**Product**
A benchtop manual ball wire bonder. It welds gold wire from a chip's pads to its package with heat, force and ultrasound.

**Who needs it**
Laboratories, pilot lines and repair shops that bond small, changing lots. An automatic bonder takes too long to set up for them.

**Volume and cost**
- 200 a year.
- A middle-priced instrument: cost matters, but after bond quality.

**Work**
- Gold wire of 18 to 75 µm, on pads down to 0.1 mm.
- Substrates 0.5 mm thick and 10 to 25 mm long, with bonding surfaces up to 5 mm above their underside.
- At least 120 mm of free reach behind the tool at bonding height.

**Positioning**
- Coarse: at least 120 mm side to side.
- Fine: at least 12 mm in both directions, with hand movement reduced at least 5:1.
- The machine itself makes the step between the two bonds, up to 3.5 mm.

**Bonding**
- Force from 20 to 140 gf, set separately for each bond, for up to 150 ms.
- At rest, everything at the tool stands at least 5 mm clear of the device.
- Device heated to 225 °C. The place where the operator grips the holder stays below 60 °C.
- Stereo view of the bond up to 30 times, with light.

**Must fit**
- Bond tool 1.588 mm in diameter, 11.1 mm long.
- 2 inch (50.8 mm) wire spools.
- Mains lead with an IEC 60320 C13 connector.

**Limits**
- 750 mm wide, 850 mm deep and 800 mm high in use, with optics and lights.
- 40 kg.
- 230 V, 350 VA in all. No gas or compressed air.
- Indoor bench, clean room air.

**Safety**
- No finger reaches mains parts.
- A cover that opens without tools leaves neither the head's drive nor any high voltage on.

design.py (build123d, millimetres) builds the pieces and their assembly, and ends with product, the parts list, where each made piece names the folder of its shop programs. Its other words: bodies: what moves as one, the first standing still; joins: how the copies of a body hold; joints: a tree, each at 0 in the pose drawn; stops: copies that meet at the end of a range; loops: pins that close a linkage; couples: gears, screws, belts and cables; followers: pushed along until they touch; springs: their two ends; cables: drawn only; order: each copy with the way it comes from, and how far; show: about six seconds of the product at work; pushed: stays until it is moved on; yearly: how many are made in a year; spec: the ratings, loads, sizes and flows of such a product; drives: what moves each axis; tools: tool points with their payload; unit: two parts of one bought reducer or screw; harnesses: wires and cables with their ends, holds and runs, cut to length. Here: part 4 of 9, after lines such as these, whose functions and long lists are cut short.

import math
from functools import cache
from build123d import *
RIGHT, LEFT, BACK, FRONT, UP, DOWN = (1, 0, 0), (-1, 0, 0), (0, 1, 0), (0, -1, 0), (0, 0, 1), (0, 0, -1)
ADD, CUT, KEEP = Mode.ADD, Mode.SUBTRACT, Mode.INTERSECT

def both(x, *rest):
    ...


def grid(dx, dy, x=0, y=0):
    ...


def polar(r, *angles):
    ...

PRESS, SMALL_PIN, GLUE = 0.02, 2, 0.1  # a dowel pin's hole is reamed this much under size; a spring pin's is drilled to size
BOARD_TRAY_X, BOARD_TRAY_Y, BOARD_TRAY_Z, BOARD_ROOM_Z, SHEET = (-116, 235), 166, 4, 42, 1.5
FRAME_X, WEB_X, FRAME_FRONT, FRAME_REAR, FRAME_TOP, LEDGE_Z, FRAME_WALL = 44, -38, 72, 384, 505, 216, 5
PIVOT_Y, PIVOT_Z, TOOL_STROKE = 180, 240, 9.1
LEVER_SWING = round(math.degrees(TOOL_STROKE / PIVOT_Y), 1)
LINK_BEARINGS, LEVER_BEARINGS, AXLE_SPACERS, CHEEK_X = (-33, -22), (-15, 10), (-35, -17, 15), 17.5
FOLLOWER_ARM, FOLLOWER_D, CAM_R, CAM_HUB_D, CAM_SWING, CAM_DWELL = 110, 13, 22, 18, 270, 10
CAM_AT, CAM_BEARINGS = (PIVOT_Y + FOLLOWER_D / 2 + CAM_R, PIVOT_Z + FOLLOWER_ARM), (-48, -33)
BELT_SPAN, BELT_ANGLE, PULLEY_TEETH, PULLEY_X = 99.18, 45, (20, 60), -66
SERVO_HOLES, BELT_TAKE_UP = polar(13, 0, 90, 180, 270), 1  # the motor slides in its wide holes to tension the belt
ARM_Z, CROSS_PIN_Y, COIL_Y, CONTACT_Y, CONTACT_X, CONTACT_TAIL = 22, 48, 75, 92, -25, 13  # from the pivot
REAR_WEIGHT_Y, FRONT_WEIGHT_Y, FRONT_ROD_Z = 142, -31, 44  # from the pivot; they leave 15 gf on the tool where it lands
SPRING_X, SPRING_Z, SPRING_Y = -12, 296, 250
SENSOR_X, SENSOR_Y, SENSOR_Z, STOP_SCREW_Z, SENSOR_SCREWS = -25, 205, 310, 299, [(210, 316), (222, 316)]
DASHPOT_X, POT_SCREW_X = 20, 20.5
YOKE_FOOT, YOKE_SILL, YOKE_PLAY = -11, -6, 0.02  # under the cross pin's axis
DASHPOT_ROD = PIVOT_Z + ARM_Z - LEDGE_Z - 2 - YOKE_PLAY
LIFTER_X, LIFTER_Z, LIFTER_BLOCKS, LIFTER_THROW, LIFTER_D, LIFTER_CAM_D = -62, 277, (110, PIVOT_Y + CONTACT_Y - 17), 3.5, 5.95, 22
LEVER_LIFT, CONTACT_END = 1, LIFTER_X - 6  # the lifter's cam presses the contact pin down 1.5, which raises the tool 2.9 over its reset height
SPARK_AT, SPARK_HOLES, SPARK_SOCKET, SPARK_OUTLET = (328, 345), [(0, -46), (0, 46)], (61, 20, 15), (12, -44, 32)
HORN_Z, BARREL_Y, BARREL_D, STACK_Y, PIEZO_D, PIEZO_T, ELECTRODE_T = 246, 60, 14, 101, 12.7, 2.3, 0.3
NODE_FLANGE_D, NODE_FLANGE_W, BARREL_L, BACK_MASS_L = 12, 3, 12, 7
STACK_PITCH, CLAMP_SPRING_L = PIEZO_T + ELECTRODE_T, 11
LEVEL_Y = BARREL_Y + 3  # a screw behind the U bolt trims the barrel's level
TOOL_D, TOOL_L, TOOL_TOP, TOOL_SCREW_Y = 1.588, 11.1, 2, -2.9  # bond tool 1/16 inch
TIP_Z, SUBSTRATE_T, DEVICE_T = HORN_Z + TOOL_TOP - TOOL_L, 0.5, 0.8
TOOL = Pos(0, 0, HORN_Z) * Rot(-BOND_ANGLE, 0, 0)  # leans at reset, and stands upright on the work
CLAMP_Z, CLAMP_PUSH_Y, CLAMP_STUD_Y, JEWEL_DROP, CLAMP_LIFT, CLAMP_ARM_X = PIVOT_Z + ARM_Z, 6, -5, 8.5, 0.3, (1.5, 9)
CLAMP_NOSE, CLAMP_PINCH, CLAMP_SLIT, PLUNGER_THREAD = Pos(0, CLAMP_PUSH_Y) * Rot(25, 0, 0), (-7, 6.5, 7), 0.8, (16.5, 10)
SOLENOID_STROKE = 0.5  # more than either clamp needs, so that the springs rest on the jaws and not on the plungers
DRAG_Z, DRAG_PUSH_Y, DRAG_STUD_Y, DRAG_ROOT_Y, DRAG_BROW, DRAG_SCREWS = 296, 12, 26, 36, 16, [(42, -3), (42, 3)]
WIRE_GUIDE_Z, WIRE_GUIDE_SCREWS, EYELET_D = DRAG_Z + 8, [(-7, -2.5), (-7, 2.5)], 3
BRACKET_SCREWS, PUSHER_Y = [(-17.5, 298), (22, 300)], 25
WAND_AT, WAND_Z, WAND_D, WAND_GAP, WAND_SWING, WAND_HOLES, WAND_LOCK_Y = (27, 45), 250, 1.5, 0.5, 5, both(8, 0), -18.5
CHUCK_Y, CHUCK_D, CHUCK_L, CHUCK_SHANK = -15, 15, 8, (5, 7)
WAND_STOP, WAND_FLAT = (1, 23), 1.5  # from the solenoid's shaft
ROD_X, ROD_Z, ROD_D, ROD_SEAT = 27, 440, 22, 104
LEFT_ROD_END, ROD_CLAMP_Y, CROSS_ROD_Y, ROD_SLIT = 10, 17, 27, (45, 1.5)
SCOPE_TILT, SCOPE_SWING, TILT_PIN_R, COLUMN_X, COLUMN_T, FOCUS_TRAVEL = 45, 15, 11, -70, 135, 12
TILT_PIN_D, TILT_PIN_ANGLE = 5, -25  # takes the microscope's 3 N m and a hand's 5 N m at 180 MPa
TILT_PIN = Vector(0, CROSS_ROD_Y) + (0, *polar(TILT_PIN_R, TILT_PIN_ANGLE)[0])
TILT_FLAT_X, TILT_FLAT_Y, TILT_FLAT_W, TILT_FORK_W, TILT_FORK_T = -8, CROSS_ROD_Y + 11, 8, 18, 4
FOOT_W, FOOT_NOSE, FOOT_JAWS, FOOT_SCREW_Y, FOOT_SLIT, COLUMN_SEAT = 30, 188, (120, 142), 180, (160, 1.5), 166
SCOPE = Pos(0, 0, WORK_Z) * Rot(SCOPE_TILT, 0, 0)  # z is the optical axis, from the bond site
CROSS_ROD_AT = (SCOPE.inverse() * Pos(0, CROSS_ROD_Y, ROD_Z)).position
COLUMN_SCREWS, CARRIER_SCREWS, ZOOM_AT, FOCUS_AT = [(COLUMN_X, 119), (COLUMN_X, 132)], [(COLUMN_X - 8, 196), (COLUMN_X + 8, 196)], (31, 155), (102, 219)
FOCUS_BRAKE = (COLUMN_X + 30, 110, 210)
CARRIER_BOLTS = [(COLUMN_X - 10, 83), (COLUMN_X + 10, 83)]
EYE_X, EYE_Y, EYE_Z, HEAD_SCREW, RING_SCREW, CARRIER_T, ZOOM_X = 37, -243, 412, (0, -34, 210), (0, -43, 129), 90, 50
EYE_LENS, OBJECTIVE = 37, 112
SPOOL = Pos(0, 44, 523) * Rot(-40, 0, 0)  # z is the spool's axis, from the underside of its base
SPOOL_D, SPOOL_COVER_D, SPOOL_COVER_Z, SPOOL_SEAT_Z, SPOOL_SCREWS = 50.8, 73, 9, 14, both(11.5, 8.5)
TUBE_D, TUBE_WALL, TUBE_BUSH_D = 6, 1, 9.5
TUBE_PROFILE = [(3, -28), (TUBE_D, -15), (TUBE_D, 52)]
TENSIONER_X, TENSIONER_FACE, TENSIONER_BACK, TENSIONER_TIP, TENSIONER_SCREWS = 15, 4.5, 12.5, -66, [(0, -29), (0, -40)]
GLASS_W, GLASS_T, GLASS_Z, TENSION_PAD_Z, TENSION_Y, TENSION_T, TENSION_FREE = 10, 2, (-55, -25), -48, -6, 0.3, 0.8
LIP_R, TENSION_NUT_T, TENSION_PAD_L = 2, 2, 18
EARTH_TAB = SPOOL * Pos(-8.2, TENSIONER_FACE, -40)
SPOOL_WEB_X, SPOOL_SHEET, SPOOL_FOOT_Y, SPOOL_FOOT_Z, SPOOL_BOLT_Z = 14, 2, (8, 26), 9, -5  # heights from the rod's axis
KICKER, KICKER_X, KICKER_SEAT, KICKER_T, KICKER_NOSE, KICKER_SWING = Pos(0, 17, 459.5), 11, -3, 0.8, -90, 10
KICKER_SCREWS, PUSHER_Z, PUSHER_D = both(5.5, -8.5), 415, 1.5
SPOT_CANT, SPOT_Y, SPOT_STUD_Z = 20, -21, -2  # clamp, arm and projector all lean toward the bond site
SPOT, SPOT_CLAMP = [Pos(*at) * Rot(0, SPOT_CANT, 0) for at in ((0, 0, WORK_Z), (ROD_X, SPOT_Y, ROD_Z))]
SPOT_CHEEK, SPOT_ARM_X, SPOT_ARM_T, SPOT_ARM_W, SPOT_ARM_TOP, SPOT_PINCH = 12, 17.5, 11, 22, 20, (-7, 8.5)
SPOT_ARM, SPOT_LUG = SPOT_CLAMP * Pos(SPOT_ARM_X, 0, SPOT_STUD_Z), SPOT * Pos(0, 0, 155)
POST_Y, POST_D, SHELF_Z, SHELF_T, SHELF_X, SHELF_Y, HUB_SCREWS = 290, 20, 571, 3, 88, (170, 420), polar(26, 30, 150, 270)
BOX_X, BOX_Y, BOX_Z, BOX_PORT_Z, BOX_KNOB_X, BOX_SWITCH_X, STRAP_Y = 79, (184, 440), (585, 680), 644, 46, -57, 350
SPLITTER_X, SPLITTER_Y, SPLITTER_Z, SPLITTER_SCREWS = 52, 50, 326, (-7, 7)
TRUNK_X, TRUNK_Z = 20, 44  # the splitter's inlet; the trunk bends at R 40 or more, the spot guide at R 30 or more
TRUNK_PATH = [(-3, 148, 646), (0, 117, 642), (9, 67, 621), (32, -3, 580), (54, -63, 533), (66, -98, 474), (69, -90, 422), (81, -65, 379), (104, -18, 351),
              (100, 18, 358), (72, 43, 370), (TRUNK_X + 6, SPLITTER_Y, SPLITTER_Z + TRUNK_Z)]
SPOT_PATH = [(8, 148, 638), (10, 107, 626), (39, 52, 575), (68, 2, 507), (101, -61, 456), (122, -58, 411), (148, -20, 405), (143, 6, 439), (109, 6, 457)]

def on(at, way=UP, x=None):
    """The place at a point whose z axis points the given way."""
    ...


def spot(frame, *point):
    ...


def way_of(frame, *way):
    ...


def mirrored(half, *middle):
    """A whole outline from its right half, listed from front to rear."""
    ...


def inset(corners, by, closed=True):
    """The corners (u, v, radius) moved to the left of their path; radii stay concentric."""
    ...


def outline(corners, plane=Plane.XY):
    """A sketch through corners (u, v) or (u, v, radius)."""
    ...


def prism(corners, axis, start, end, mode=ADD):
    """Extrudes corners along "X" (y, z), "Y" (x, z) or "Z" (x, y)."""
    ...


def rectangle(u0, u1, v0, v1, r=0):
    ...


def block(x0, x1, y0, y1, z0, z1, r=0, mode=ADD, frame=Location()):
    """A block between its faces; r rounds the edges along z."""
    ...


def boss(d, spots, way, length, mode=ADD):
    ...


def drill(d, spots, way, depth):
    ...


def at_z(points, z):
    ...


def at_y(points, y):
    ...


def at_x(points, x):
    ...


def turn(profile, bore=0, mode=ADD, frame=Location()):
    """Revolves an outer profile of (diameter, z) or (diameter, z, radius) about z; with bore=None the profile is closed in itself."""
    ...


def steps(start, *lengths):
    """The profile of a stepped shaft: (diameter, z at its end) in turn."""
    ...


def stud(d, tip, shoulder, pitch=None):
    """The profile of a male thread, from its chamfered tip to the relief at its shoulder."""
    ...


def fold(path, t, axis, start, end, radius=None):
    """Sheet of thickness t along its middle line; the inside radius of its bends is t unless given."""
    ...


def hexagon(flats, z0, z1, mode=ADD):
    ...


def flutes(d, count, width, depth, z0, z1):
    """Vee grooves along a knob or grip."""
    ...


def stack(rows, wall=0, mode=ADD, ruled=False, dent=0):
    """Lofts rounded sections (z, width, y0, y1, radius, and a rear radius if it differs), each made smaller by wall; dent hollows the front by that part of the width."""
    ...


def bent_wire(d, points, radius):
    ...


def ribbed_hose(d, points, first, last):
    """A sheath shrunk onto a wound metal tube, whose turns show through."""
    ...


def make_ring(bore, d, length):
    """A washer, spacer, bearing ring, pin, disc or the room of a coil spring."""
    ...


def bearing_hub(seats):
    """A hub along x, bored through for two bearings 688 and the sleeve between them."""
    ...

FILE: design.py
def make_height_link():
    with BuildPart() as link:
        prism([(-13, -13, 13), (13, -13, 12), (14, 32, 6), (100, 32, 2), (100, 42, 2), (7, 42, 6), (7, FOLLOWER_ARM + 6, 5), (-6, FOLLOWER_ARM + 6, 5), (-8, 30, 20), (-13, 10, 20)], "X", CONTACT_X - 4, CONTACT_X + 4)
        bearing_hub(LINK_BEARINGS)
        drill(4, [(CONTACT_X - 4, 0, FOLLOWER_ARM), (CONTACT_X - 4, 0, SPRING_Z - PIVOT_Z)], RIGHT, 8)
        drill(4, [(CONTACT_X, CONTACT_Y, 32)], UP, 10)
    return link.part


def make_bonding_lever():
    saddle, seat, low, top = BARREL_Y - PIVOT_Y, HORN_Z - PIVOT_Z + 3, ARM_Z - 6, ARM_Z + 6
    with BuildPart() as lever:
        prism([(saddle, seat), (saddle + 6, seat), (saddle + 6, low + 1, 3), (-34, low + 1, 20), (-8, -13, 13), (8, -13, 13), (27, low, 20), (112, low), (112, top), (-6, top, 5), (-8, FRONT_ROD_Z + 6, 3), (-20, FRONT_ROD_Z + 6), (-20, top, 5), (saddle, top)], "X", -7, 7)
        block(-13, 13, saddle - 12, saddle + 6, seat, top)
        bearing_hub(LEVER_BEARINGS)
        drill(BARREL_D, [(0, saddle - 12, HORN_Z - PIVOT_Z)], BACK, 19)
        drill(3.4, both(BARREL_D / 2 + 1.5, saddle, top), DOWN, 20)
        drill(3, [(0, LEVEL_Y - PIVOT_Y, top)], DOWN, 20)
        drill(3, [(x, saddle - 12, ARM_Z) for x in CLAMP_ARM_X], BACK, 8.5)
        drill(4 - PRESS, [(-7, CROSS_PIN_Y, ARM_Z)], RIGHT, 14)
        drill(7, [(-7, CONTACT_Y, ARM_Z)], RIGHT, 14)
        drill(3.4, [(0, COIL_Y, top)], DOWN, 12)
        drill(5, [(0, 112, ARM_Z)], FRONT, 14.5)
        drill(5, [(0, -20, FRONT_ROD_Z)], BACK, 15)
    return lever.part


def make_contact_bush():
    with BuildPart() as bush:
        turn(steps(-9, (10, -7), (7.05, 6.5)) + [(6.5, 7)], 3.95)
    return bush.part


def make_contact_pin():
    """Hard gold on nickel, as the contact switches 1 mA with 0.3 N. The lead is soldered to the thin tail, which passes little heat to the bush"""
    with BuildPart() as pin:
        turn([(3.4, CONTACT_END), (4, CONTACT_END + 0.5), (4, 6.5), (3.4, 7.5), (1.5, 7.5), (1.5, CONTACT_TAIL)])
    return pin.part


def make_contact_screw():
    """Its crowned tip is gold-plated like the pin that it meets"""
    with BuildPart() as screw:
        turn([(0, -25), (2.8, -25, 1.2), (2.8, -22), (4, -21.4), (4, -0.5), (3, 0)])
        drill(2, [(0, 0, 0)], DOWN, 3.5)
        hexagon(2.05, -2.5, 0, CUT)
    return screw.part


@cache
def make_counterweight():
    with BuildPart() as weight:
        turn([(23, 0), (25, 1), (25, 19), (23, 20)], 5)
    return weight.part


def cam_radius(angle):
    """The cam rises evenly over its swing, with a dwell at each end."""
    return CAM_R + FOLLOWER_ARM * math.sin(math.radians(LEVER_SWING)) * min(max((angle - CAM_DWELL) / (CAM_SWING - 2 * CAM_DWELL), 0), 1)


def make_height_cam():
    rise = [polar(cam_radius(a), 180 - a)[0] for a in range(10, CAM_SWING - 9, 10)]
    start, end = polar(CAM_R, 205)[0], polar(cam_radius(CAM_SWING), 160 - CAM_SWING)[0]
    with BuildPart() as cam:
        with BuildSketch():
            with BuildLine():
                ThreePointArc(start, (-CAM_R, 0), rise[0])
                Spline(*rise)
                ThreePointArc(rise[-1], polar(cam_radius(CAM_SWING), 180 - CAM_SWING)[0], end)
                Line(end, start)
            make_face()
        extrude(amount=7, dir=UP)
        turn([(CAM_HUB_D + 4, 6), (CAM_HUB_D + 4, 7), (CAM_HUB_D, 7, 1), (CAM_HUB_D, 16)])
        Hole(4)
        drill(4, [(0, 0, 11.5)], BACK, 9)
    return cam.part


def make_cam_shaft():
    with BuildPart() as shaft:
        turn([(7, PULLEY_X - 1)] + steps(PULLEY_X - 0.5, (7.99, CAM_BEARINGS[1] + 5), (10.5, -21), (7.99, -5.5)) + [(7, -5)])
        for z in (PULLEY_X + 3.5, -9.5):  # flats for the set screws
            block(-4, 4, 3.5, 5, z - 3, z + 3, mode=CUT)
    return shaft.part


@cache
def make_pulley(teeth, bore, hub, flange, screw):
    """GT2, for a belt 6 wide."""
    d = teeth * 2 / math.pi - 0.51
    with BuildPart() as pulley:
        turn([(d, 8), (d, 15)], bore)
        flutes(d, teeth, 1.3, 0.75, 8, 15)
        turn([(hub, 0), (hub, 7)], bore)
        for z in (7, 15):
            turn([(flange, z), (flange, z + 1)], bore)
        drill(screw, [(0, 0, 3.5)], BACK, hub)
    return pulley.part


def make_belt():
    """Drawn without its teeth"""
    small, large = (n / math.pi for n in PULLEY_TEETH)
    wrap = math.degrees(math.acos((large - small) / BELT_SPAN))
    with BuildPart() as belt:
        with BuildSketch():
            for grow, mode in ((0.55, ADD), (-0.25, CUT)):
                a = polar(large + grow, wrap, 180, -wrap)
                b = [(x + BELT_SPAN, y) for x, y in polar(small + grow, -wrap, 0, wrap)]
                with BuildLine():
                    ThreePointArc(*a)
                    Line(a[2], b[0])
                    ThreePointArc(*b)
                    Line(b[2], a[0])
                make_face(mode=mode)
        extrude(amount=3, both=True)
    return belt.part


def make_servo_case():
    with BuildPart() as case:
        turn(steps(-98, (26, -78), (30, -27), (32, 0), (17.95, 2)))
        drill(5.1, [(0, 0, 2)], DOWN, 22)
        drill(3, at_z(SERVO_HOLES, 0), DOWN, 6)
    return case.part


def make_servo_shaft():
    with BuildPart() as shaft:
        turn([(5, -20), (5, WEB_X - PULLEY_X)])
    return shaft.part


@cache
def make_spring_post():
    with BuildPart() as post:
        turn(stud(4, -7, 0) + steps(0, (6, 5.5), (3, 12.5), (6, 14)))
    return post.part


def make_return_spring():
    return make_ring(4.8, 6, SPRING_Y - PIVOT_Y - 3)


def make_sensor_block():
    with BuildPart() as piece:
        block(WEB_X - SENSOR_X, 9, 0, 22, -16, 10)
        drill(10, [(0, 0, 0)], BACK, 22)
        drill(4, [(0, 0, STOP_SCREW_Z - SENSOR_Z)], BACK, 22)
        drill(3, [(0, 11, 0)], RIGHT, 9)
        drill(3, [(WEB_X - SENSOR_X, y - SENSOR_Y, z - SENSOR_Z) for y, z in SENSOR_SCREWS], RIGHT, 8)
    return piece.part


def make_height_sensor():
    with BuildPart() as sensor:
        turn([(9.97, 0), (9.97, 50)])
        drill(3.1, [(0, 0, 0)], UP, 35)
    return sensor.part


def make_sensor_rod():
    with BuildPart() as rod:
        turn([(1, 0), (3, 1), (3, 44)])
    return rod.part


def make_magnet_pot():
    with BuildPart() as pot:
        turn([(50, -10), (50, -7), (32, -7), (32, 26), (28, 26), (28, 6)])
        drill(3.4, both(POT_SCREW_X, 0, -10), UP, 3)
    return pot.part


def make_pole_piece():
    return make_ring(0, 20, 10)


def make_coil_former():
    with BuildPart() as former:
        turn([(22, -8), (22, -16), (26, -16), (26, -6), (10, -4), (10, 0)], 3)
    return former.part


def make_force_coil():
    """A self-supporting winding of bonded enamelled wire: 600 turns, 39 ohm, 9.5 N/A. For the bond time 0.36 A add 145 gf at the tool."""
    return make_ring(22, 26, 12)


def make_dashpot():
    with BuildPart() as cylinder:
        turn([(15, 0), (15, 32)])
        boss(5, [(0, 0, 6)], RIGHT, 14)  # needle valve
        drill(4, [(0, 0, 0)], UP, 5.5)
        drill(12, [(0, 0, 32)], DOWN, 23)
    return cylinder.part


def make_dashpot_piston():
    with BuildPart() as piston:
        turn(steps(12, (11.94, 24), (3, DASHPOT_ROD)))
    return piston.part


def make_dashpot_yoke():
    """Hangs on the lever's cross pin. The piston's rod is screwed up under the pin and locked, so that the tool is braked both ways"""
    with BuildPart() as yoke:
        prism(rectangle(-6.5, 6.5, YOKE_FOOT, 4.5, 2), "X", -3, 3)
        prism(rectangle(-4, 4, YOKE_SILL, 2, 2), "X", -3, 3, CUT)
        drill(3, [(0, 0, YOKE_FOOT)], UP, YOKE_SILL - YOKE_FOOT)
    return yoke.part


@cache
def make_lifter_block():
    with BuildPart() as piece:
        block(-7, -FRAME_X - LIFTER_X, 0, 10, -14, 14)
        drill(6, [(0, 0, 0)], BACK, 10)
        drill(4.5, [(-7, 5, -9), (-7, 5, 9)], RIGHT, 25)
        drill(3 - PRESS, [(8, 0, 0)], BACK, 10)
    return piece.part


def make_lifter_shaft():
    with BuildPart() as shaft:
        boss(LIFTER_D, [(0, 56, 0)], BACK, LIFTER_BLOCKS[1] - 32)
    return shaft.part


def make_lifter_collar():
    """Cut away over a quarter turn for the stop pin."""
    with BuildPart() as collar:
        boss(20, [(0, 0, 0)], FRONT, 4)
        prism([(5.5, 1.5), (12, 1.5), (12, -12), (-1.5, -12), (-1.5, -5.5), (2.5, -5.5), (5.5, -2.5)], "Y", -4, 0, CUT)
        drill(LIFTER_D - 0.02, [(0, 0, 0)], FRONT, 4)
    return collar.part


def make_lifter_cam():
    """Of acetal, so that it leaves the contact pin insulated; turned off, it clears the pin's whole stroke"""
    with BuildPart() as cam:
        boss(LIFTER_CAM_D, [(-LIFTER_THROW, 0, LIFTER_THROW)], BACK, 13)
        drill(6, [(0, 0, 0)], BACK, 13)
        drill(4, [(0, 6.5, 0)], UP, 15)
    return cam.part


def make_lifter_handle():
    with BuildPart() as handle:
        prism([(8, -7, 6), (8, 7, 6), (-28, 4, 3), (-28, -4, 3)], "Y", 0, 8)
        boss(7, [(-23, 0, 0)], FRONT, 14)
        drill(6, [(0, 0, 0)], BACK, 8)
        drill(3, [(0, 4, 0)], UP, 8)
    return handle.part


def make_spark_generator():
    with BuildPart() as box:
        prism(rectangle(-38, 38, -40, 40, 3), "X", 0, 55)
        prism(rectangle(-12, 12, -51, 51, 3), "X", 0, 2)
        drill(4.5, at_x(SPARK_HOLES, 0), RIGHT, 2)
        boss(8, [SPARK_OUTLET], BACK, 6)
        for half_l, half_w, mode in ((12.2, 3.9, ADD), (11.3, 3, CUT)):  # JST XH, 8 poles
            block(-half_l, half_l, -half_w, half_w, -6, 0, mode=mode, frame=on(SPARK_SOCKET, RIGHT, BACK))
    return box.part


# ---------------------------------------------------------------- transducer, clamps and wand

def make_horn():
    """Bond horn: bore 1.6 with a slit clamp. With its stack it rings at 60 kHz; the nodes lie at y 20, in the thin flange and in the middle of the stack."""
    half = NODE_FLANGE_W / 2
    with BuildPart() as horn:
        turn([(4.4, -5), (4.4, 2)] + steps(42, (10, BARREL_Y - half), (NODE_FLANGE_D + 0.04, BARREL_Y + half), (9, STACK_Y - 6), (PIEZO_D, STACK_Y)), frame=on((0, 0, 0), BACK))
        for x in (-7.5, 5.5):  # flats for a spanner, while the stack is tightened
            block(x, x + 2, STACK_Y - 7, STACK_Y - 2, -7, 7, mode=CUT)
        drill(4, [(0, STACK_Y, 0)], FRONT, 11)
        drill(1.6, [way_of(TOOL, 0, 0, -3)], way_of(TOOL, *UP), 6)
        block(-0.2, 0.2, -5, 0, -3, 3, mode=CUT)
        block(-3, -1.5, -5, -1.2, -3, 3, mode=CUT)
        drill(1.6, [(0, TOOL_SCREW_Y, 0)], RIGHT, 3)
        drill(1.8, [(0, TOOL_SCREW_Y, 0)], LEFT, 3)
    return horn.part


def make_barrel():
    """The sleeve that the lever clamps. It is pressed onto the horn's flange and touches the horn at that node only"""
    half, end = NODE_FLANGE_W / 2, BARREL_L / 2
    with BuildPart() as barrel:
        turn([(BARREL_D, -end), (BARREL_D, end), (NODE_FLANGE_D + 0.3, end), (NODE_FLANGE_D, half), (NODE_FLANGE_D, -half)], 11)
    return barrel.part


def make_stack_sleeve():
    """Centres the rings and electrodes on the screw, and insulates them from it"""
    return make_ring(4, 5, 10)


def make_capillary():
    with BuildPart() as tool:
        turn([(0.3, 0), (TOOL_D, 2.6), (TOOL_D, TOOL_L), (0.8, TOOL_L), (0.8, 3), (0.1, 0)], None)
    return tool.part


@cache
def make_electrode():
    with BuildPart() as electrode:
        boss(PIEZO_D, [(0, 0, 0)], UP, ELECTRODE_T)
        block(0, 10, -1.25, 1.25, 0, ELECTRODE_T)
        Hole(2.55)
    return electrode.part


def make_back_mass():
    return make_ring(4.2, PIEZO_D, BACK_MASS_L)


def make_u_bolt():
    r, top = BARREL_D / 2 + 1.5, PIVOT_Z + ARM_Z + 10 - HORN_Z
    with BuildPart() as bolt:
        with BuildLine(Plane.XZ):
            Line((-r, top), (-r, 0))
            ThreePointArc((-r, 0), (0, -r), (r, 0))
            Line((r, 0), (r, top))
        with BuildSketch(Plane.XY.offset(top)):
            with Locations((-r, 0)):
                Circle(1.5)
        sweep()
    return bolt.part


def make_clamp_arm():
    """It tapers down to an inclined nose, which is slit and pinches the solenoid's thread once the jaws' gap is set."""
    foot, (x, y, top) = BARREL_Y - 12, CLAMP_PINCH
    nose = [(*spot(CLAMP_NOSE, 0, u, v)[1:], r) for u, v, r in ((10.5, -3, 3), (10.5, top, 1), (-14, top, 1), (-14, -4, 1.5))]
    with BuildPart() as arm:
        prism([(foot, -6), (foot, 6), (foot - 8, 6, 10), *nose, (8, -6, 10)], "X", -11, 13)
        prism([(-11, -12), (-3, -12), (-3, foot - 6), (13, foot - 6), (13, foot), (-11, foot)], "Z", -12, 12, KEEP)
        block(-11, -3, 0, 10.5, -CLAMP_SLIT / 2, CLAMP_SLIT / 2, mode=CUT, frame=CLAMP_NOSE)
        drill(3.4, [spot(CLAMP_NOSE, x, y)], way_of(CLAMP_NOSE, *UP), top)
        drill(3, [spot(CLAMP_NOSE, x, y)], way_of(CLAMP_NOSE, *DOWN), 12)
        drill(3.4, [(u, foot, 0) for u in CLAMP_ARM_X], FRONT, 6)
        drill(6, [(-11, CLAMP_PUSH_Y, 0)], RIGHT, 8)
        drill(2, [(-11, CLAMP_STUD_Y, 0)], RIGHT, 8)
        drill(PUSHER_D + 0.05, [(-11, PUSHER_Y, 0)], RIGHT, 8)
        drill(3, [(x, PUSHER_Y, 0)], DOWN, 6)  # for the grub that locks the kicker's pusher
    return arm.part


def clamp_jaw(stud, push):
    with BuildPart() as jaw:
        prism([(-9, 4, 1), (-9, -3, 1), (-2, -6), (-2, -JEWEL_DROP - 2, 1), (2, -JEWEL_DROP - 2, 1), (2, -6), (10, -3, 1), (10, 4, 1)], "X", 0, 2.5)
        drill(stud, [(0, CLAMP_STUD_Y, 0)], RIGHT, 2.5)
        drill(push, [(0, CLAMP_PUSH_Y, 0)], RIGHT, 2.5)
    return jaw.part


def make_fixed_jaw():
    return clamp_jaw(2.1, 2.2)


def make_moving_jaw():
    """The solenoid's plunger is screwed into it and locked by a nut."""
    return clamp_jaw(3.1, 2)


@cache
def make_clamp_stud():
    with BuildPart() as piece:
        turn(stud(2, -8, 0) + steps(0, (3, 20.6)) + [(2.2, 21)])
    return piece.part


def make_clamp_spring():
    return make_ring(3.5, 4.1, CLAMP_SPRING_L)


@cache
def make_force_nut():
    with BuildPart() as nut:
        turn([(6, 0), (7, 0.5), (7, 3.5), (6, 4)], 3)
    return nut.part


@cache
def make_solenoid():
    """Tubular; the plunger's collar has the stroke as its play."""
    with BuildPart() as case:
        turn([(3, -25.5), (3, -26), (10.4, -26)] + steps(-25.7, (11, -23), (10.2, -22.5), (11, -3), (10, 0), (6, 6)))
        hexagon(11, -3, 0)
        turn(steps(-20, (5.1, -8 + SOLENOID_STROKE), (2.1, 6)), mode=CUT)
    return case.part


@cache
def make_solenoid_plunger(tip=13.7):
    with BuildPart() as plunger:
        turn(steps(-20, (5, -8), (2, tip)))
    return plunger.part


def make_kicker_pusher():
    """Rises behind the kicker's blade, and swings it out as the tool goes down"""
    y, top = KICKER.position.Y + KICKER_SEAT + KICKER_T + PUSHER_D / 2 - PUSHER_Y, PUSHER_Z - CLAMP_Z
    with BuildPart() as pusher:
        bent_wire(PUSHER_D, [(-3, 0, 0), (-18, 0, 0), (-18, 0, 56), (0, 0, 74), (0, y, top - 10), (0, y, top), (0, y + 5, top + 5)], 3)
    return pusher.part


def make_head_bracket():
    """Its arm has a sloping brow and a bevelled chin, and carries the drag clamp; the wand's solenoid hangs under its round shelf."""
    (x, y), face, seat = WAND_AT, FRAME_FRONT - 8, WIRE_GUIDE_Z - DRAG_Z
    plate = [(39, FRAME_FRONT), (-23, FRAME_FRONT), (-23, face)]
    brow = [(52, seat, 6), (38, DRAG_BROW, 6), (21, DRAG_BROW, 3), (8, seat, 4)]
    with BuildPart() as bracket:
        prism([*plate, (-11, face, 3), (-11, -6, 2), (-3, -6), (-3, 21, 3), (-0.5, 22), (-0.5, DRAG_ROOT_Y - 2, 3), (3, DRAG_ROOT_Y), (3, face, 3), (39, face)], "Z", -8, DRAG_BROW)
        prism([(-6, seat), (-6, -3), (2, -8, 4), (FRAME_FRONT, -8), (FRAME_FRONT, seat), *brow], "X", -23, 39, KEEP)
        prism([*plate, (39, face)], "Z", -12, 10)
        prism([*plate, (x - 12, face, 3), (x - 12, y), (x + 12, y)], "Z", -12, -7)
        boss(24, [(x, y, -12)], UP, 5)
        drill(4.5, [(u, face, v - DRAG_Z) for u, v in BRACKET_SCREWS], BACK, 8)
        drill(6, [(-11, DRAG_PUSH_Y, 0)], RIGHT, 8)
        drill(2, at_x([(DRAG_STUD_Y, 0)] + DRAG_SCREWS, -11), RIGHT, 14)
        drill(3.4, [(x + u, y + v, -12) for u, v in WAND_HOLES], UP, 5)
        drill(4 - PRESS, [Vector(x, y, -12) + WAND_STOP], UP, 22)
        drill(2, at_z(WIRE_GUIDE_SCREWS, seat), DOWN, 6)
    return bracket.part


def make_drag_leaf():
    with BuildPart() as leaf:
        prism([(-4, -4, 2), (DRAG_ROOT_Y, -6), (47, -6, 1), (47, 6, 1), (DRAG_ROOT_Y, 6), (-4, 4, 2)], "X", 0, 0.3)
        drill(2.2, at_x(DRAG_SCREWS, 0), RIGHT, 0.3)
        drill(3.4, [(0, DRAG_STUD_Y, 0)], RIGHT, 0.3)
    return leaf.part


def make_drag_pad():
    return make_ring(0, 7, 3)


def make_wire_guide():
    """Its eyelet keeps the wire between the drag pads while the kicker swings"""
    with BuildPart() as guide:
        prism([(-11, -5.5, 1), (-3, -5.5), (3.5, -3, 2), (3.5, 3, 2), (-3, 5.5), (-11, 5.5, 1)], "Z", 0, SHEET)
        drill(2.4, at_z(WIRE_GUIDE_SCREWS, 0), UP, SHEET)
        Hole((EYELET_D + GLUE) / 2)
    return guide.part


def make_wire_eyelet():
    with BuildPart() as eyelet:
        turn(steps(0, (EYELET_D, SHEET), (4.5, 2.5)) + [(2.6, 2.5), (1, 1.25, 1), (2.2, 0)], None)
    return eyelet.part


def make_wand_solenoid():
    with BuildPart() as case:
        turn([(23, -18), (25, -17), (25, 0)])
        turn(steps(-18, (4.1, -14), (10.1, -7.9)), mode=CUT)
        drill(3, at_z(WAND_HOLES, 0), DOWN, 6)
    return case.part


def make_wand_shaft():
    with BuildPart() as shaft:
        turn(steps(-39, (4, -14), (10, -8)))
        block(WAND_FLAT, 2, -2, 2, -39, -30, mode=CUT)
    return shaft.part


def make_wand_arm():
    """Insulates the wand from the solenoid's shaft. Its forked tail meets a pin at both ends of the swing"""
    (x, y), (d, length) = WAND_STOP, CHUCK_SHANK
    with BuildPart() as arm:
        prism(mirrored([(6, CHUCK_Y, 1), (6, 3, 4), (3, 10, 8), (6, y - 6, 4), (6, y + 2, 2)]), "Z", -5, 5)
        block(-x - 2, x + 2, y - 5, y + 8, -5, 5, 2.6, CUT)
        Hole(2)
        drill(d, [(0, CHUCK_Y, 0)], BACK, length + 1)
        drill(3, [(0, 0, 0)], RIGHT, 6)
    return arm.part


def make_wand_chuck():
    """The wand slides and turns in it for setting, and a grub locks it."""
    d, length = CHUCK_SHANK
    with BuildPart() as chuck:
        turn([(d - 0.6, -length), (d + 0.05, 0.5 - length), (d + 0.05, 0), (CHUCK_D - 1, 0), (CHUCK_D, 0.5), (CHUCK_D, CHUCK_L - 2), (CHUCK_D - 2, CHUCK_L - 1),
              (7, CHUCK_L - 1), (5, CHUCK_L + 1)], WAND_D + 0.05)
        drill(3, [(0, 0, CHUCK_Y - WAND_LOCK_Y)], RIGHT, CHUCK_D / 2)
    return chuck.part


def make_wand():
    (x, y), low = WAND_AT, TIP_Z - WAND_GAP - WAND_D / 2 - WAND_Z
    with BuildPart() as wand:
        bent_wire(WAND_D, [(0, -13, 0), (0, -33, 0), (15 - x, -2.6 - y, low), (3.5 - x, -2.6 - y, low)], 3)
    return wand.part


# ---------------------------------------------------------------- rods, spool and tensioner

def make_left_rod():
    """Its slit end clamps the microscope's cross rod."""
    with BuildPart() as rod:
        turn([(ROD_D - 1, LEFT_ROD_END), (ROD_D - 0.03, LEFT_ROD_END + 0.5), (ROD_D - 0.03, ROD_SEAT - 1), (ROD_D - 2, ROD_SEAT)], frame=on((0, 0, 0), BACK))
        drill(8, [(0, ROD_SEAT, 0)], FRONT, 20)
        drill(12, [(-12, CROSS_ROD_Y, 0)], RIGHT, 24)
        block(-12, 12, LEFT_ROD_END, ROD_SLIT[0], -ROD_SLIT[1] / 2, ROD_SLIT[1] / 2, mode=CUT)
        block(-12, TILT_FLAT_X, TILT_FLAT_Y - TILT_FLAT_W / 2, TILT_FLAT_Y + TILT_FLAT_W / 2, -12, 12, mode=CUT)  # the stop pin's drill starts on it
        drill(TILT_PIN_D - PRESS, [TILT_PIN + (12, 0, 0)], LEFT, 24)
        drill(4, [(0, ROD_CLAMP_Y, 0)], DOWN, 12)
        drill(4.5, [(0, ROD_CLAMP_Y, 0)], UP, 12)
        drill(8, [(0, ROD_CLAMP_Y, 7)], UP, 5)
    return rod.part


def make_right_rod():
    with BuildPart() as rod:
        turn([(14, SPOT_Y - 11)] + steps(SPOT_Y - 10, (15.97, SPOT_Y + 9), (ROD_D - 0.03, ROD_SEAT - 1)) + [(ROD_D - 2, ROD_SEAT)], frame=on((0, 0, 0), BACK))
        drill(8, [(0, ROD_SEAT, 0)], FRONT, 20)
        block(-12, 12, SPOOL_FOOT_Y[0] - 8, SPOOL_FOOT_Y[1] + 8, SPOOL_FOOT_Z, 12, mode=CUT)
        for d, way in ((3.4, UP), (6.5, DOWN)):
            drill(d, [(0, y, SPOOL_BOLT_Z) for y in SPOOL_FOOT_Y], way, ROD_D)
    return rod.part


def make_spool_bracket():
    """A foot on the right rod, a web with an ear for the kicker, and a channel behind the tensioner. The web has no joggle"""
    t, (_, y, z), (front, rear) = SPOOL_SHEET, KICKER.position, SPOOL_FOOT_Y
    web, foot, back = SPOOL_WEB_X + t / 2, ROD_Z + SPOOL_FOOT_Z + t / 2, TENSIONER_BACK + t / 2
    slope = [(*spot(SPOOL, 0, back + u, v)[1:], r) for u, v, r in ((15, -3, 3), (2 * t, -3, 0), (2 * t, -61, 3))]
    with BuildPart() as channel:
        fold([(web, back + 6), (web, back), (t / 2 - TENSIONER_X, back), (t / 2 - TENSIONER_X, back + 10)], t, "Z", -45, -3)
        drill(3.4, at_y(TENSIONER_SCREWS, TENSIONER_BACK), BACK, t)
    with BuildPart() as bracket:
        fold([(web, foot + 6), (web, foot), (ROD_X + 10, foot)], t, "Y", front - 7, rear + 7)
        prism([(front - 7, foot + 2 * t), (rear + 7, foot + 2 * t), (rear + 7, foot + 18, 10), *slope, (front - 7, slope[-1][1], 5)], "X", SPOOL_WEB_X, SPOOL_WEB_X + t)
        add(SPOOL * channel.part)
        drill(3, [(ROD_X, u, foot - t) for u in SPOOL_FOOT_Y], UP, 2 * t)
        drill(3.2, [(SPOOL_WEB_X, y, z)], RIGHT, t)
    return bracket.part


def make_tensioner_body():
    """Forked round the feed tube; lugs locate the glass, and the wire leaves round the polished lip, which earths it."""
    x, face, back, top, (low, high) = TENSIONER_X, TENSIONER_FACE, TENSIONER_BACK, -TENSION_T, GLASS_Z
    side, level = GLASS_W / 2 + 0.3, TENSIONER_FACE - GLASS_T
    with BuildPart() as body:
        prism([(level, TENSIONER_TIP, LIP_R), (back, TENSIONER_TIP, LIP_R), (back, top), (face, top), (face, TENSIONER_TIP + 5), (level, TENSIONER_TIP + 5)], "X", -x, x)
        prism(mirrored([(7, TENSIONER_TIP, 1), (x, -24, 20), (x, top), (TUBE_BUSH_D / 2, top), (TUBE_BUSH_D / 2, high + 2, 3)]), "Y", level, back, KEEP)
        for s in (-1, 1):
            prism(rectangle(*sorted((s * side, s * (side + 1.6))), low + 2, low + 6, 0.7), "Y", level, face)
            prism(rectangle(*sorted((s * 1.4, s * 4)), low - 2.8, low - 0.3, 0.7), "Y", level, face)
        drill(3, at_z(SPOOL_SCREWS, top), DOWN, 9)
        drill(3, at_y(TENSIONER_SCREWS, back), FRONT, 6)
        drill(2, [(SPOOL.inverse() * EARTH_TAB).position], BACK, 6)
    return body.part


def make_tension_glass():
    with BuildPart() as glass:
        block(-GLASS_W / 2, GLASS_W / 2, *GLASS_Z, 0, GLASS_T, 1)
    return glass.part


def make_tension_spring():
    """A vee of spring strip that presses the wire lightly on the glass; its two feet are clamped under the spool's base. It is bent TENSION_FREE degrees further than it sits: 10 gf."""
    x, tip = TENSIONER_X + 0.5, TENSION_PAD_Z - 4.5
    with BuildPart() as spring:
        fold([(TENSIONER_BACK, -TENSION_T / 2), (TENSION_Y, -TENSION_T / 2), (TENSION_Y, tip - 1)], TENSION_T, "X", -x, x, 4 * TENSION_T)
        prism(mirrored([(x - 7, -20, 2), (x - 7, 1), (x, 1), (x, -20, 4), (3.2, tip, 4)], (0, TENSION_PAD_Z + 4, 1)), "Y", TENSION_Y - 1, TENSIONER_BACK, KEEP)
        drill(3.2, at_z(SPOOL_SCREWS, 0), DOWN, TENSION_T)
        drill(3.2, [(0, TENSION_Y - 1, TENSION_PAD_Z)], BACK, 2)
    return spring.part


def make_tension_pad():
    """Its threaded stem is locked in the spring's eye between two nuts, which set the wire's back tension: 8 gf a turn, over 2 mm each way."""
    with BuildPart() as pad:
        turn([(6, 0), (7, 0.5), (7, 2.5)] + stud(3, TENSION_PAD_L, 2.5)[::-1])
    return pad.part


@cache
def make_tension_nut():
    with BuildPart() as nut:
        turn([(6.4, 0), (7, 0.3), (7, TENSION_NUT_T - 0.3), (6.4, TENSION_NUT_T)], 3)
    return nut.part


def make_tension_button():
    """The pad is lifted by it for threading."""
    with BuildPart() as button:
        turn([(4.6, 0), (4.6, 4.5), (3.6, 5)])
        drill(2.9, [(0, 0, 0)], UP, 3.5)
    return button.part


def make_earth_tab():
    with BuildPart() as tab:
        prism(rectangle(-15, 2.8, -3.15, 3.15, 1), "Y", -0.8, 0)
        drill(2.2, [(0, 0, 0)], FRONT, 0.8)
    return tab.part


def make_earth_terminal():
    with BuildPart() as terminal:
        prism(rectangle(-2.9, 2.1, -4.75, 4.75, 1.5), "X", -17, -7)
        turn(steps(17, (4, 21), (5.5, 26)), frame=on((0, -0.4, 0), LEFT))
        block(-15, -7, -0.8, 0, -3.15, 3.15, mode=CUT)
    return terminal.part


def make_kicker_stud():
    """From the bracket's web: the thread outward; inward a shoulder, the journal and the groove of a DIN 6799 clip."""
    shoulder, clip = SPOOL_WEB_X - KICKER_X - 0.2, SPOOL_WEB_X + KICKER_X + 0.2
    with BuildPart() as piece:
        turn(stud(3, -7, 0) + steps(0, (7, shoulder), (3.95, clip), (3.2, clip + 0.7), (3.95, clip + 3.5)) + [(3.2, clip + 4)])
    return piece.part


def make_kicker_block():
    """Its weight lies in front of the stud, so that the blade falls back against the pusher. The wire hangs clear in front of it."""
    with BuildPart() as piece:
        prism([(-12, -2), (-9, -2), (-9, -12), (KICKER_SEAT, -12), (KICKER_SEAT, -4), (4, -4), (4, 4), (-12, 4)], "X", -KICKER_X, KICKER_X)
        drill(4, [(-KICKER_X, 0, 0)], RIGHT, 2 * KICKER_X)
        drill(2, at_y(KICKER_SCREWS, KICKER_SEAT), FRONT, 4.8)
    return piece.part


def make_kicker_blade():
    """Its nose bows the wire out, which draws slack from the spool for the next loop."""
    y, nose = KICKER_SEAT + KICKER_T / 2, 0.2 - KICKER.position.Y
    with BuildPart() as blade:
        fold([(y, -5), (y, KICKER_NOSE + 24), (nose, KICKER_NOSE), (nose + 4, KICKER_NOSE - 5)], KICKER_T, "X", -9, 9)
        prism(mirrored([(4, KICKER_NOSE - 10), (4, -12, 1), (9, -12, 1), (9, -5, 1)]), "Y", nose - 1, 0, KEEP)
        drill(2.2, at_y(KICKER_SCREWS, KICKER_SEAT), BACK, KICKER_T)
    return blade.part


def make_spool_base():
    """Seat for a 2 inch spool, bore 48.8."""
    d = SPOOL_COVER_D
    with BuildPart() as base:
        turn([(d - 1, 0)] + steps(0.5, (d, 4), (d - 3, SPOOL_COVER_Z), (d - 4.96, SPOOL_SEAT_Z), (48.7, 29)) + [(47, 30), (42, 30), (42, 8)], TUBE_BUSH_D)
        drill(3.4, at_z(SPOOL_SCREWS, 0), UP, 8)
    return base.part


def make_spool_cover():
    d, rim = SPOOL_COVER_D, SPOOL_COVER_Z
    with BuildPart() as cover:
        turn([(0, 61), (d - 5, 61, 4), (d - 5, rim + 1), (d - 4, rim), (d, rim), (d, 63, 6), (0, 69)], None)
    return cover.part


def make_wire_spool():
    with BuildPart() as spool:
        turn(steps(0, (57, 1), (SPOOL_D, 27), (57, 28)), 48.8)
    return spool.part


def make_feed_tube():
    """Its drawn tip lays the wire on the glass."""
    with BuildPart() as tube:
        turn(TUBE_PROFILE + [(d - 2 * TUBE_WALL, z) for d, z in TUBE_PROFILE[::-1]], None)
    return tube.part

# ---------------------------------------------------------------- microscope

def make_cross_rod():
    """A fork behind it ends the microscope's tilt"""
    near, (root, half), (end, shoulder) = ROD_D / 2 - ROD_X, *polar(TILT_PIN_R, SCOPE_SWING / 2), (COLUMN_X + s * FOOT_W / 2 for s in (-1, 1))
    fork, side, gap = (near - ROD_D - TILT_FORK_T, near - ROD_D), TILT_FORK_W / 2, half + TILT_PIN_D / 2 + 0.02
    with BuildPart() as rod:
        turn([(11, end)] + steps(end + 0.5, (11.98, shoulder), (14, fork[0]), (27, fork[1]), (11.97, near), (9, near + 1.15), (11.97, near + 2.5)) + [(11, near + 3)])
        prism([(-side, -side, side - 1), (15, -side), (15, side), (-side, side, side - 1)], "Z", end, near + 3, KEEP)
        block(root - 3.5, 15, -gap, gap, *fork, mode=CUT)
    return rod.part


def make_column_foot():
    """The column stands on its oval seat; its tapered nose is slit, and is drawn tight on the cross rod."""
    (_, t, s), (low, top), (root, slit), seat = CROSS_ROD_AT, FOOT_JAWS, FOOT_SLIT, column_section(0)
    left, right, front = COLUMN_X - FOOT_W / 2, COLUMN_X + FOOT_W / 2, seat[0][1]
    with BuildPart() as foot:
        prism([*seat[:2], (right, FOOT_NOSE - 11, 3), (right - 6, FOOT_NOSE, 2), (left + 6, FOOT_NOSE, 2), (left, FOOT_NOSE - 11, 3)], "Z", low, top)
        prism(seat, "Z", top, COLUMN_SEAT)
        prism([(front - 1, low), (root - 5, low), (root - 18, top + 4, 8), (front - 1, top + 4)], "X", left, right, CUT)
        drill(12, [(left, t, s)], RIGHT, FOOT_W)
        block(left, right, root, FOOT_NOSE, s - slit / 2, s + slit / 2, mode=CUT)
        drill(5.5, [(COLUMN_X, FOOT_SCREW_Y, s)], UP, top - s)
        drill(5, [(COLUMN_X, FOOT_SCREW_Y, s)], DOWN, s - low)
        drill(5.5, at_z(COLUMN_SCREWS, COLUMN_SEAT), DOWN, 30)
        drill(10, at_z(COLUMN_SCREWS, COLUMN_SEAT - 10), DOWN, 20)
    return foot.part


def column_section(play):
    return rectangle(COLUMN_X - 15 - play, COLUMN_X + 15 + play, COLUMN_T - 24 - play, COLUMN_T + 28 + play, 13 + play)


def make_focus_column():
    with BuildPart() as column:
        prism(column_section(0), "Z", COLUMN_SEAT, 292)
        fillet(column.edges().group_by(Axis.Z)[-1], 2)
        drill(5, at_z(COLUMN_SCREWS, COLUMN_SEAT), UP, 14)
    return column.part


def make_focus_drive():
    with BuildPart() as drive:
        prism([(COLUMN_X - 30, 102), (COLUMN_X + 30, 102), (COLUMN_X + 30, 167, 8), (COLUMN_X - 30, 167, 8)], "Z", 186, 278)
        fillet(drive.faces().sort_by(Axis.Z)[-1].edges().sort_by(Axis.Y)[1:], 1.5)
        prism([(CARRIER_T, 188, 3), (102, 188), (102, 276), (CARRIER_T, 276, 6)], "X", COLUMN_X - 29.5, COLUMN_X + 29.5)
        drill(7, [(COLUMN_X, CARRIER_T, 232)], BACK, 3)
        prism(column_section(0.1), "Z", 180, 280, CUT)
        turn(steps(0, (8.1, 10.95), (11.1, 14)), mode=CUT, frame=on((COLUMN_X - 30, *FOCUS_AT), RIGHT))
        drill(5, at_y(CARRIER_SCREWS, CARRIER_T), BACK, 10)
        drill(4, [FOCUS_BRAKE], LEFT, 8)
    return drive.part


def scope_knob(d, length, ticks=0):
    with BuildPart() as knob:
        turn([(8, -14), (8, 0.3), (d - 2, 0.3), (d - 2, 14), (d, 15), (d - 3, length, 4), (d - 16, length), (d - 18, length - 1)])
        flutes(d - 1, 18, 2.2, 1.8, 17, length)
        drill(4, [(0, 0, length)], DOWN, 4)  # the screw in its cap
        if ticks:
            flutes(d - 2, ticks, 0.6, 0.4, 2, 8)
    return knob.part


def make_focus_knob():
    with BuildPart() as knob:
        add(scope_knob(44, 56))
        boss(11, [(0, 0, -14)], UP, 3)
    return knob.part


def make_zoom_knobs():
    knob = scope_knob(36, 44, ticks=12)
    with BuildPart() as knobs:
        boss(8, [(-ZOOM_X, 0, 0)], RIGHT, 2 * ZOOM_X)
        with Locations(on((-ZOOM_X, 0, 0), LEFT), on((ZOOM_X, 0, 0), RIGHT)):
            add(knob)
    return knobs.part


def make_scope_carrier():
    """Its ring takes a microscope of 76."""
    with BuildPart() as carrier:
        boss(86, [(0, 0, 124)], UP, 10)
        prism([(-40, 10), (-10, 40), (COLUMN_X + 18, CARRIER_T), (COLUMN_X - 18, CARRIER_T), (COLUMN_X - 18, CARRIER_T - 20, 6)], "Z", 124, 134)
        fillet(carrier.edges(Select.NEW).filter_by(Axis.Z), 8)
        drill(76.1, [(0, 0, 124)], UP, 10)
        drill(5.5, at_z(CARRIER_BOLTS, 124), UP, 10)
        drill(9.5, at_z(CARRIER_BOLTS, 124), UP, 5)
        drill(4, [RING_SCREW], BACK, 8)
    return carrier.part


def make_carrier_post():
    with BuildPart() as post:
        block(COLUMN_X - 18, COLUMN_X + 18, CARRIER_T - 14, CARRIER_T, 134, 204)
        drill(5.5, at_y(CARRIER_SCREWS, CARRIER_T - 14), BACK, 14)
        drill(5, at_z(CARRIER_BOLTS, 134), UP, 15)
    return post.part


def make_scope_body():
    with BuildPart() as body:
        turn([(52, OBJECTIVE), (54, 108), (64, 108), (66, 110), (66, 123), (76, 123), (76, 134)])
        stack([(134, 80, -39, 46, 39), (147, 82, -39, 56, 40, 32)], ruled=True)
        boss(74, [(0, 0, 147)], UP, 1)  # the seam of the objective's cover
        stack([(148, 84, -39, 72, 41, 24), (205, 90, -33, 76, 44, 26)], ruled=True)
        stack([(205, 93, -34, 77, 46, 27), (216, 93, -34, 77, 46, 27)], ruled=True)
        boss(34, [(-ZOOM_X, *ZOOM_AT)], RIGHT, 2 * ZOOM_X)
        drill(8.1, [(-ZOOM_X, *ZOOM_AT)], RIGHT, 2 * ZOOM_X)
        drill(4, [HEAD_SCREW], BACK, 8)
    return body.part


def make_binocular_head():
    eyes = SCOPE.inverse() * Pos(0, EYE_Y, EYE_Z)
    with BuildPart() as head:
        stack([(216, 98, -35, 79, 48, 28), (228, 104, -35, 81, 50, 34), (244, 108, -33, 70, 46, 40), (262, 106, -27, 48, 32, 36), (277, 78, -12, 26, 16, 18)])
        extrude(outline([(0, -44), (45, -42, 8), (60, -20, 12), (62, 60), (0, 60)], Plane(eyes * Location(Plane.YZ))), 70, both=True, mode=CUT)
        drill(30, [spot(eyes, *p) for p in both(EYE_X, 40, 0)], way_of(eyes, *BACK), 30)
    return head.part


@cache
def make_eyepiece_tube():
    with BuildPart() as tube:
        turn([(30, -70), (30, 0)])
        drill(27, [(0, 0, 0)], DOWN, 25)
    return tube.part


@cache
def make_eyepiece_screw():
    with BuildPart() as screw:
        turn(steps(15, (2.5, 20), (6.5, 22.5)) + [(5.5, 23)])
    return screw.part


@cache
def make_eyepiece():
    with BuildPart() as eyepiece:
        turn([(27, -20), (27, 0), (36, 0), (38, 2), (38, 8), (40, 9), (40, 17), (43, 19), (44, 30, 20), (41, 44), (30, 44), (24, EYE_LENS)])
        flutes(40, 24, 0.6, 0.4, 9, 13)  # dioptre scale
        turn([(46, 21), (46, 21.6)], 42, CUT)  # the seam of the eye cup
    return eyepiece.part


@cache
def make_thumb_screw():
    with BuildPart() as screw:
        turn(steps(-5, (4, 3), (9, 9)) + [(7, 10)])
        flutes(9, 20, 0.6, 0.3, 3, 10)
    return screw.part


# ---------------------------------------------------------------- lights

def make_spot_clamp():
    with BuildPart() as clamp:
        prism([(-11, -11, 10), (SPOT_CHEEK, -11), (SPOT_CHEEK, 19, 2), (-8, 19, 2), (-11, 4, 6)], "Y", -9, 9)
        boss(9.97, [(SPOT_CHEEK, 0, SPOT_STUD_Z)], RIGHT, SPOT_ARM_X + SPOT_ARM_T - SPOT_CHEEK)
        boss(14, [(SPOT_CHEEK, 0, SPOT_STUD_Z)], RIGHT, SPOT_ARM_X - SPOT_CHEEK)
        drill(16, [(0, -9, 0)], BACK, 18)
        drill(5, [(0, 0, 0)], UP, 20)
        drill(9, [(0, 0, 15)], UP, 5)
    return clamp.part


def make_spot_arm():
    """Its gabled head pinches the clamp's stud; the eye at its foot holds the projector alongside."""
    (x, y, z), t, half, top, (seat, pinch) = (SPOT_ARM.inverse() * SPOT_LUG).position, SPOT_ARM_T, SPOT_ARM_W / 2, SPOT_ARM_TOP, SPOT_PINCH
    head = [(half, top - 3, 1), (half - 3, top, 1), (-2, top, 1), (-half, top - 6, 1)]
    with BuildPart() as arm:
        prism([(-half, z - 8, 4), (y + 13, z - 8, 1), (y + 13, z + 8, 1), (half, z + 8), *head], "X", 0, t)
        fillet(arm.edges().filter_by(Axis.X).sort_by_distance((t / 2, half, z + 8))[0], 6.5)
        prism([(-half, z - 8, 4), (y + 13, z - 8, 1), (y + 13, z + 8, 1), (-half, z + 8, 4)], "X", t, x + 13)
        drill(16, [(x, y, z - 8)], UP, 16)
        drill(4, [(x, y, z)], RIGHT, 13)
        drill(10, [(0, 0, 0)], RIGHT, t)
        block(0, t, -0.5, 0.5, 0, top, mode=CUT)
        drill(4, [(t / 2, 0, pinch)], BACK, half)
        drill(4.5, [(t / 2, 0, pinch)], FRONT, half)
        drill(7.5, [(t / 2, seat, pinch)], FRONT, half + seat)
    return arm.part


def make_spot_projector():
    with BuildPart() as projector:
        turn(steps(112, (13, 124), (15.97, 168), (18, 184), (12, 201), (9, 212)))
        boss(3, [(0, 0, 195)], FRONT, 6.5)  # the grub screw that holds the light guide
        drill(1.5, [(0, -6.5, 195)], BACK, 1.5)
        drill(6, [(0, 0, 212)], DOWN, 15)
        for way in polar(1, 30, 150):  # the screws that centre the target
            boss(4, [(0, 0, 176)], (*way, 0), 14)
    return projector.part


def make_shelf_post():
    with BuildPart() as post:
        high = SHELF_Z - FRAME_TOP
        turn([(POST_D - 2, 0), (POST_D - 0.03, 1), (POST_D - 0.03, high - 1), (POST_D - 2, high)])
        drill(8, [(0, 0, 0)], UP, 20)
    return post.part


def make_shelf_hub():
    with BuildPart() as hub:
        turn([(27, -38), (28, -37.5), (28, -5, 2), (62, -5), (62, 0)], POST_D)
        drill(4, at_z(HUB_SCREWS, 0), DOWN, 5)
        drill(4, [(0, 0, -18)], BACK, 15)
    return hub.part


def make_shelf():
    front, rear = (y - POST_Y for y in SHELF_Y)
    with BuildPart() as shelf:
        fold([(front, SHELF_T / 2), (rear, SHELF_T / 2), (rear, -39)], SHELF_T, "X", -SHELF_X, SHELF_X)
        drill(4.5, at_z(HUB_SCREWS + both(BOX_X + 2, STRAP_Y - POST_Y), 0), UP, SHELF_T)
    return shelf.part


def make_box_strap():
    x, top = BOX_X + 2, BOX_Z[1] + 2 - SHELF_Z
    with BuildPart() as strap:
        bent_wire(4, [(-x, 0, -10), (-x, 0, top), (x, 0, top), (x, 0, -10)], 8)
    return strap.part


def make_light_box():
    (front, rear), (low, top) = BOX_Y, BOX_Z
    section = rectangle(-BOX_X, BOX_X, low, top, 6)
    with BuildPart() as box:
        prism(section, "Y", front, rear)
        prism(inset(section, 2.5), "Y", front, front + 3, CUT)
        for x in (-BOX_X - 0.4, BOX_X - 0.6):  # the seams of the lid and the floor
            for z in (low + 9, top - 10):
                block(x, x + 1, front, rear, z, z + 1, mode=CUT)
        for k in range(8):
            block(-30, 30, front + 22 + 9 * k, front + 26 + 9 * k, top - 2, top, mode=CUT)
        for x in (-8, 8):  # the tabs of the filter slides
            block(x - 6, x + 6, front + 6, front + 9, top, top + 4, 1)
        for d in (26, 42, 58):  # the fan's grille
            turn([(d, 0), (d, 2)], d - 9, CUT, on((25, rear, (low + top) / 2), FRONT))
        prism(rectangle(-60, -36, low + 18, low + 34, 2), "Y", rear - 14, rear, CUT)  # its own mains inlet
        boss(16, at_z(grid(120, 190, 0, front + 115), low), DOWN, low - SHELF_Z - SHELF_T)
    return box.part


def make_light_box_face():
    front = BOX_Y[0] + 1
    with BuildPart() as face:
        prism(rectangle(2.5 - BOX_X, BOX_X - 2.5, BOX_Z[0] + 2.5, BOX_Z[1] - 2.5, 3.5), "Y", front, front + 2)
        for angle in range(-120, 121, 30):  # the brightness scale
            block(-0.4, 0.4, 16, 20, -0.3, 0, mode=CUT, frame=on((BOX_KNOB_X, front, BOX_PORT_Z), FRONT, RIGHT) * Rot(0, 0, angle))
    return face.part


def make_light_port():
    with BuildPart() as port:
        turn([(36, 0), (36, 6), (30, 7), (30, 35), (28, 37)])
        drill(10, [(TRUNK_PATH[0][0], TRUNK_PATH[0][2] - BOX_PORT_Z, 37)], DOWN, 20)
        drill(6, [(SPOT_PATH[0][0], SPOT_PATH[0][2] - BOX_PORT_Z, 37)], DOWN, 20)
    return port.part


def make_light_knob():
    with BuildPart() as knob:
        turn([(26, 0), (26, 3), (22, 4), (21, 16, 2), (10, 16)])
        flutes(22, 16, 1.6, 1, 5, 16)
    return knob.part


def make_light_switch():
    with BuildPart() as switch:
        block(-8, 8, -11, 11, 0, 2, 1)
        prism([(-8, 2), (8, 2), (8, 6), (0, 3.5), (-8, 3)], "X", -5.5, 5.5)
    return switch.part


def make_guide_splitter():
    """Where the fibre bundle parts into the two goosenecks."""
    with BuildPart() as splitter:
        prism(rectangle(-7.5, 7.5, -8, 8, 3), "X", -SPLITTER_X, SPLITTER_X)
        block(-13, 13, 0, FRAME_FRONT - SPLITTER_Y, -8, 8)
        drill(4.5, [(x, -8, 0) for x in SPLITTER_SCREWS], BACK, 31)
        prism([(-TRUNK_X, 5), (TRUNK_X, 5), (TRUNK_X, TRUNK_Z + 8, 2), (-TRUNK_X, TRUNK_Z + 8, 25)], "Y", -7, 7)
        drill(10, [(TRUNK_X, 0, TRUNK_Z)], LEFT, 10)
        for side in (-1, 1):
            drill(10, [(side * SPLITTER_X, 0, 0)], (-side, 0, 0), 12)
    return splitter.part


def make_guide_trunk():
    with BuildPart() as trunk:
        ribbed_hose(12, TRUNK_PATH, FRONT, LEFT)
        boss(10, TRUNK_PATH[:1], BACK, 20)
        boss(10, TRUNK_PATH[-1:], LEFT, 16)
    return trunk.part


def make_spot_guide():
    end, way = spot(SPOT, 0, 0, 214), way_of(SPOT, *DOWN)
    with BuildPart() as guide:
        ribbed_hose(7, SPOT_PATH + [end], FRONT, way)
        boss(6, SPOT_PATH[:1], BACK, 20)
        boss(6, [end], way, 17)
    return guide.part
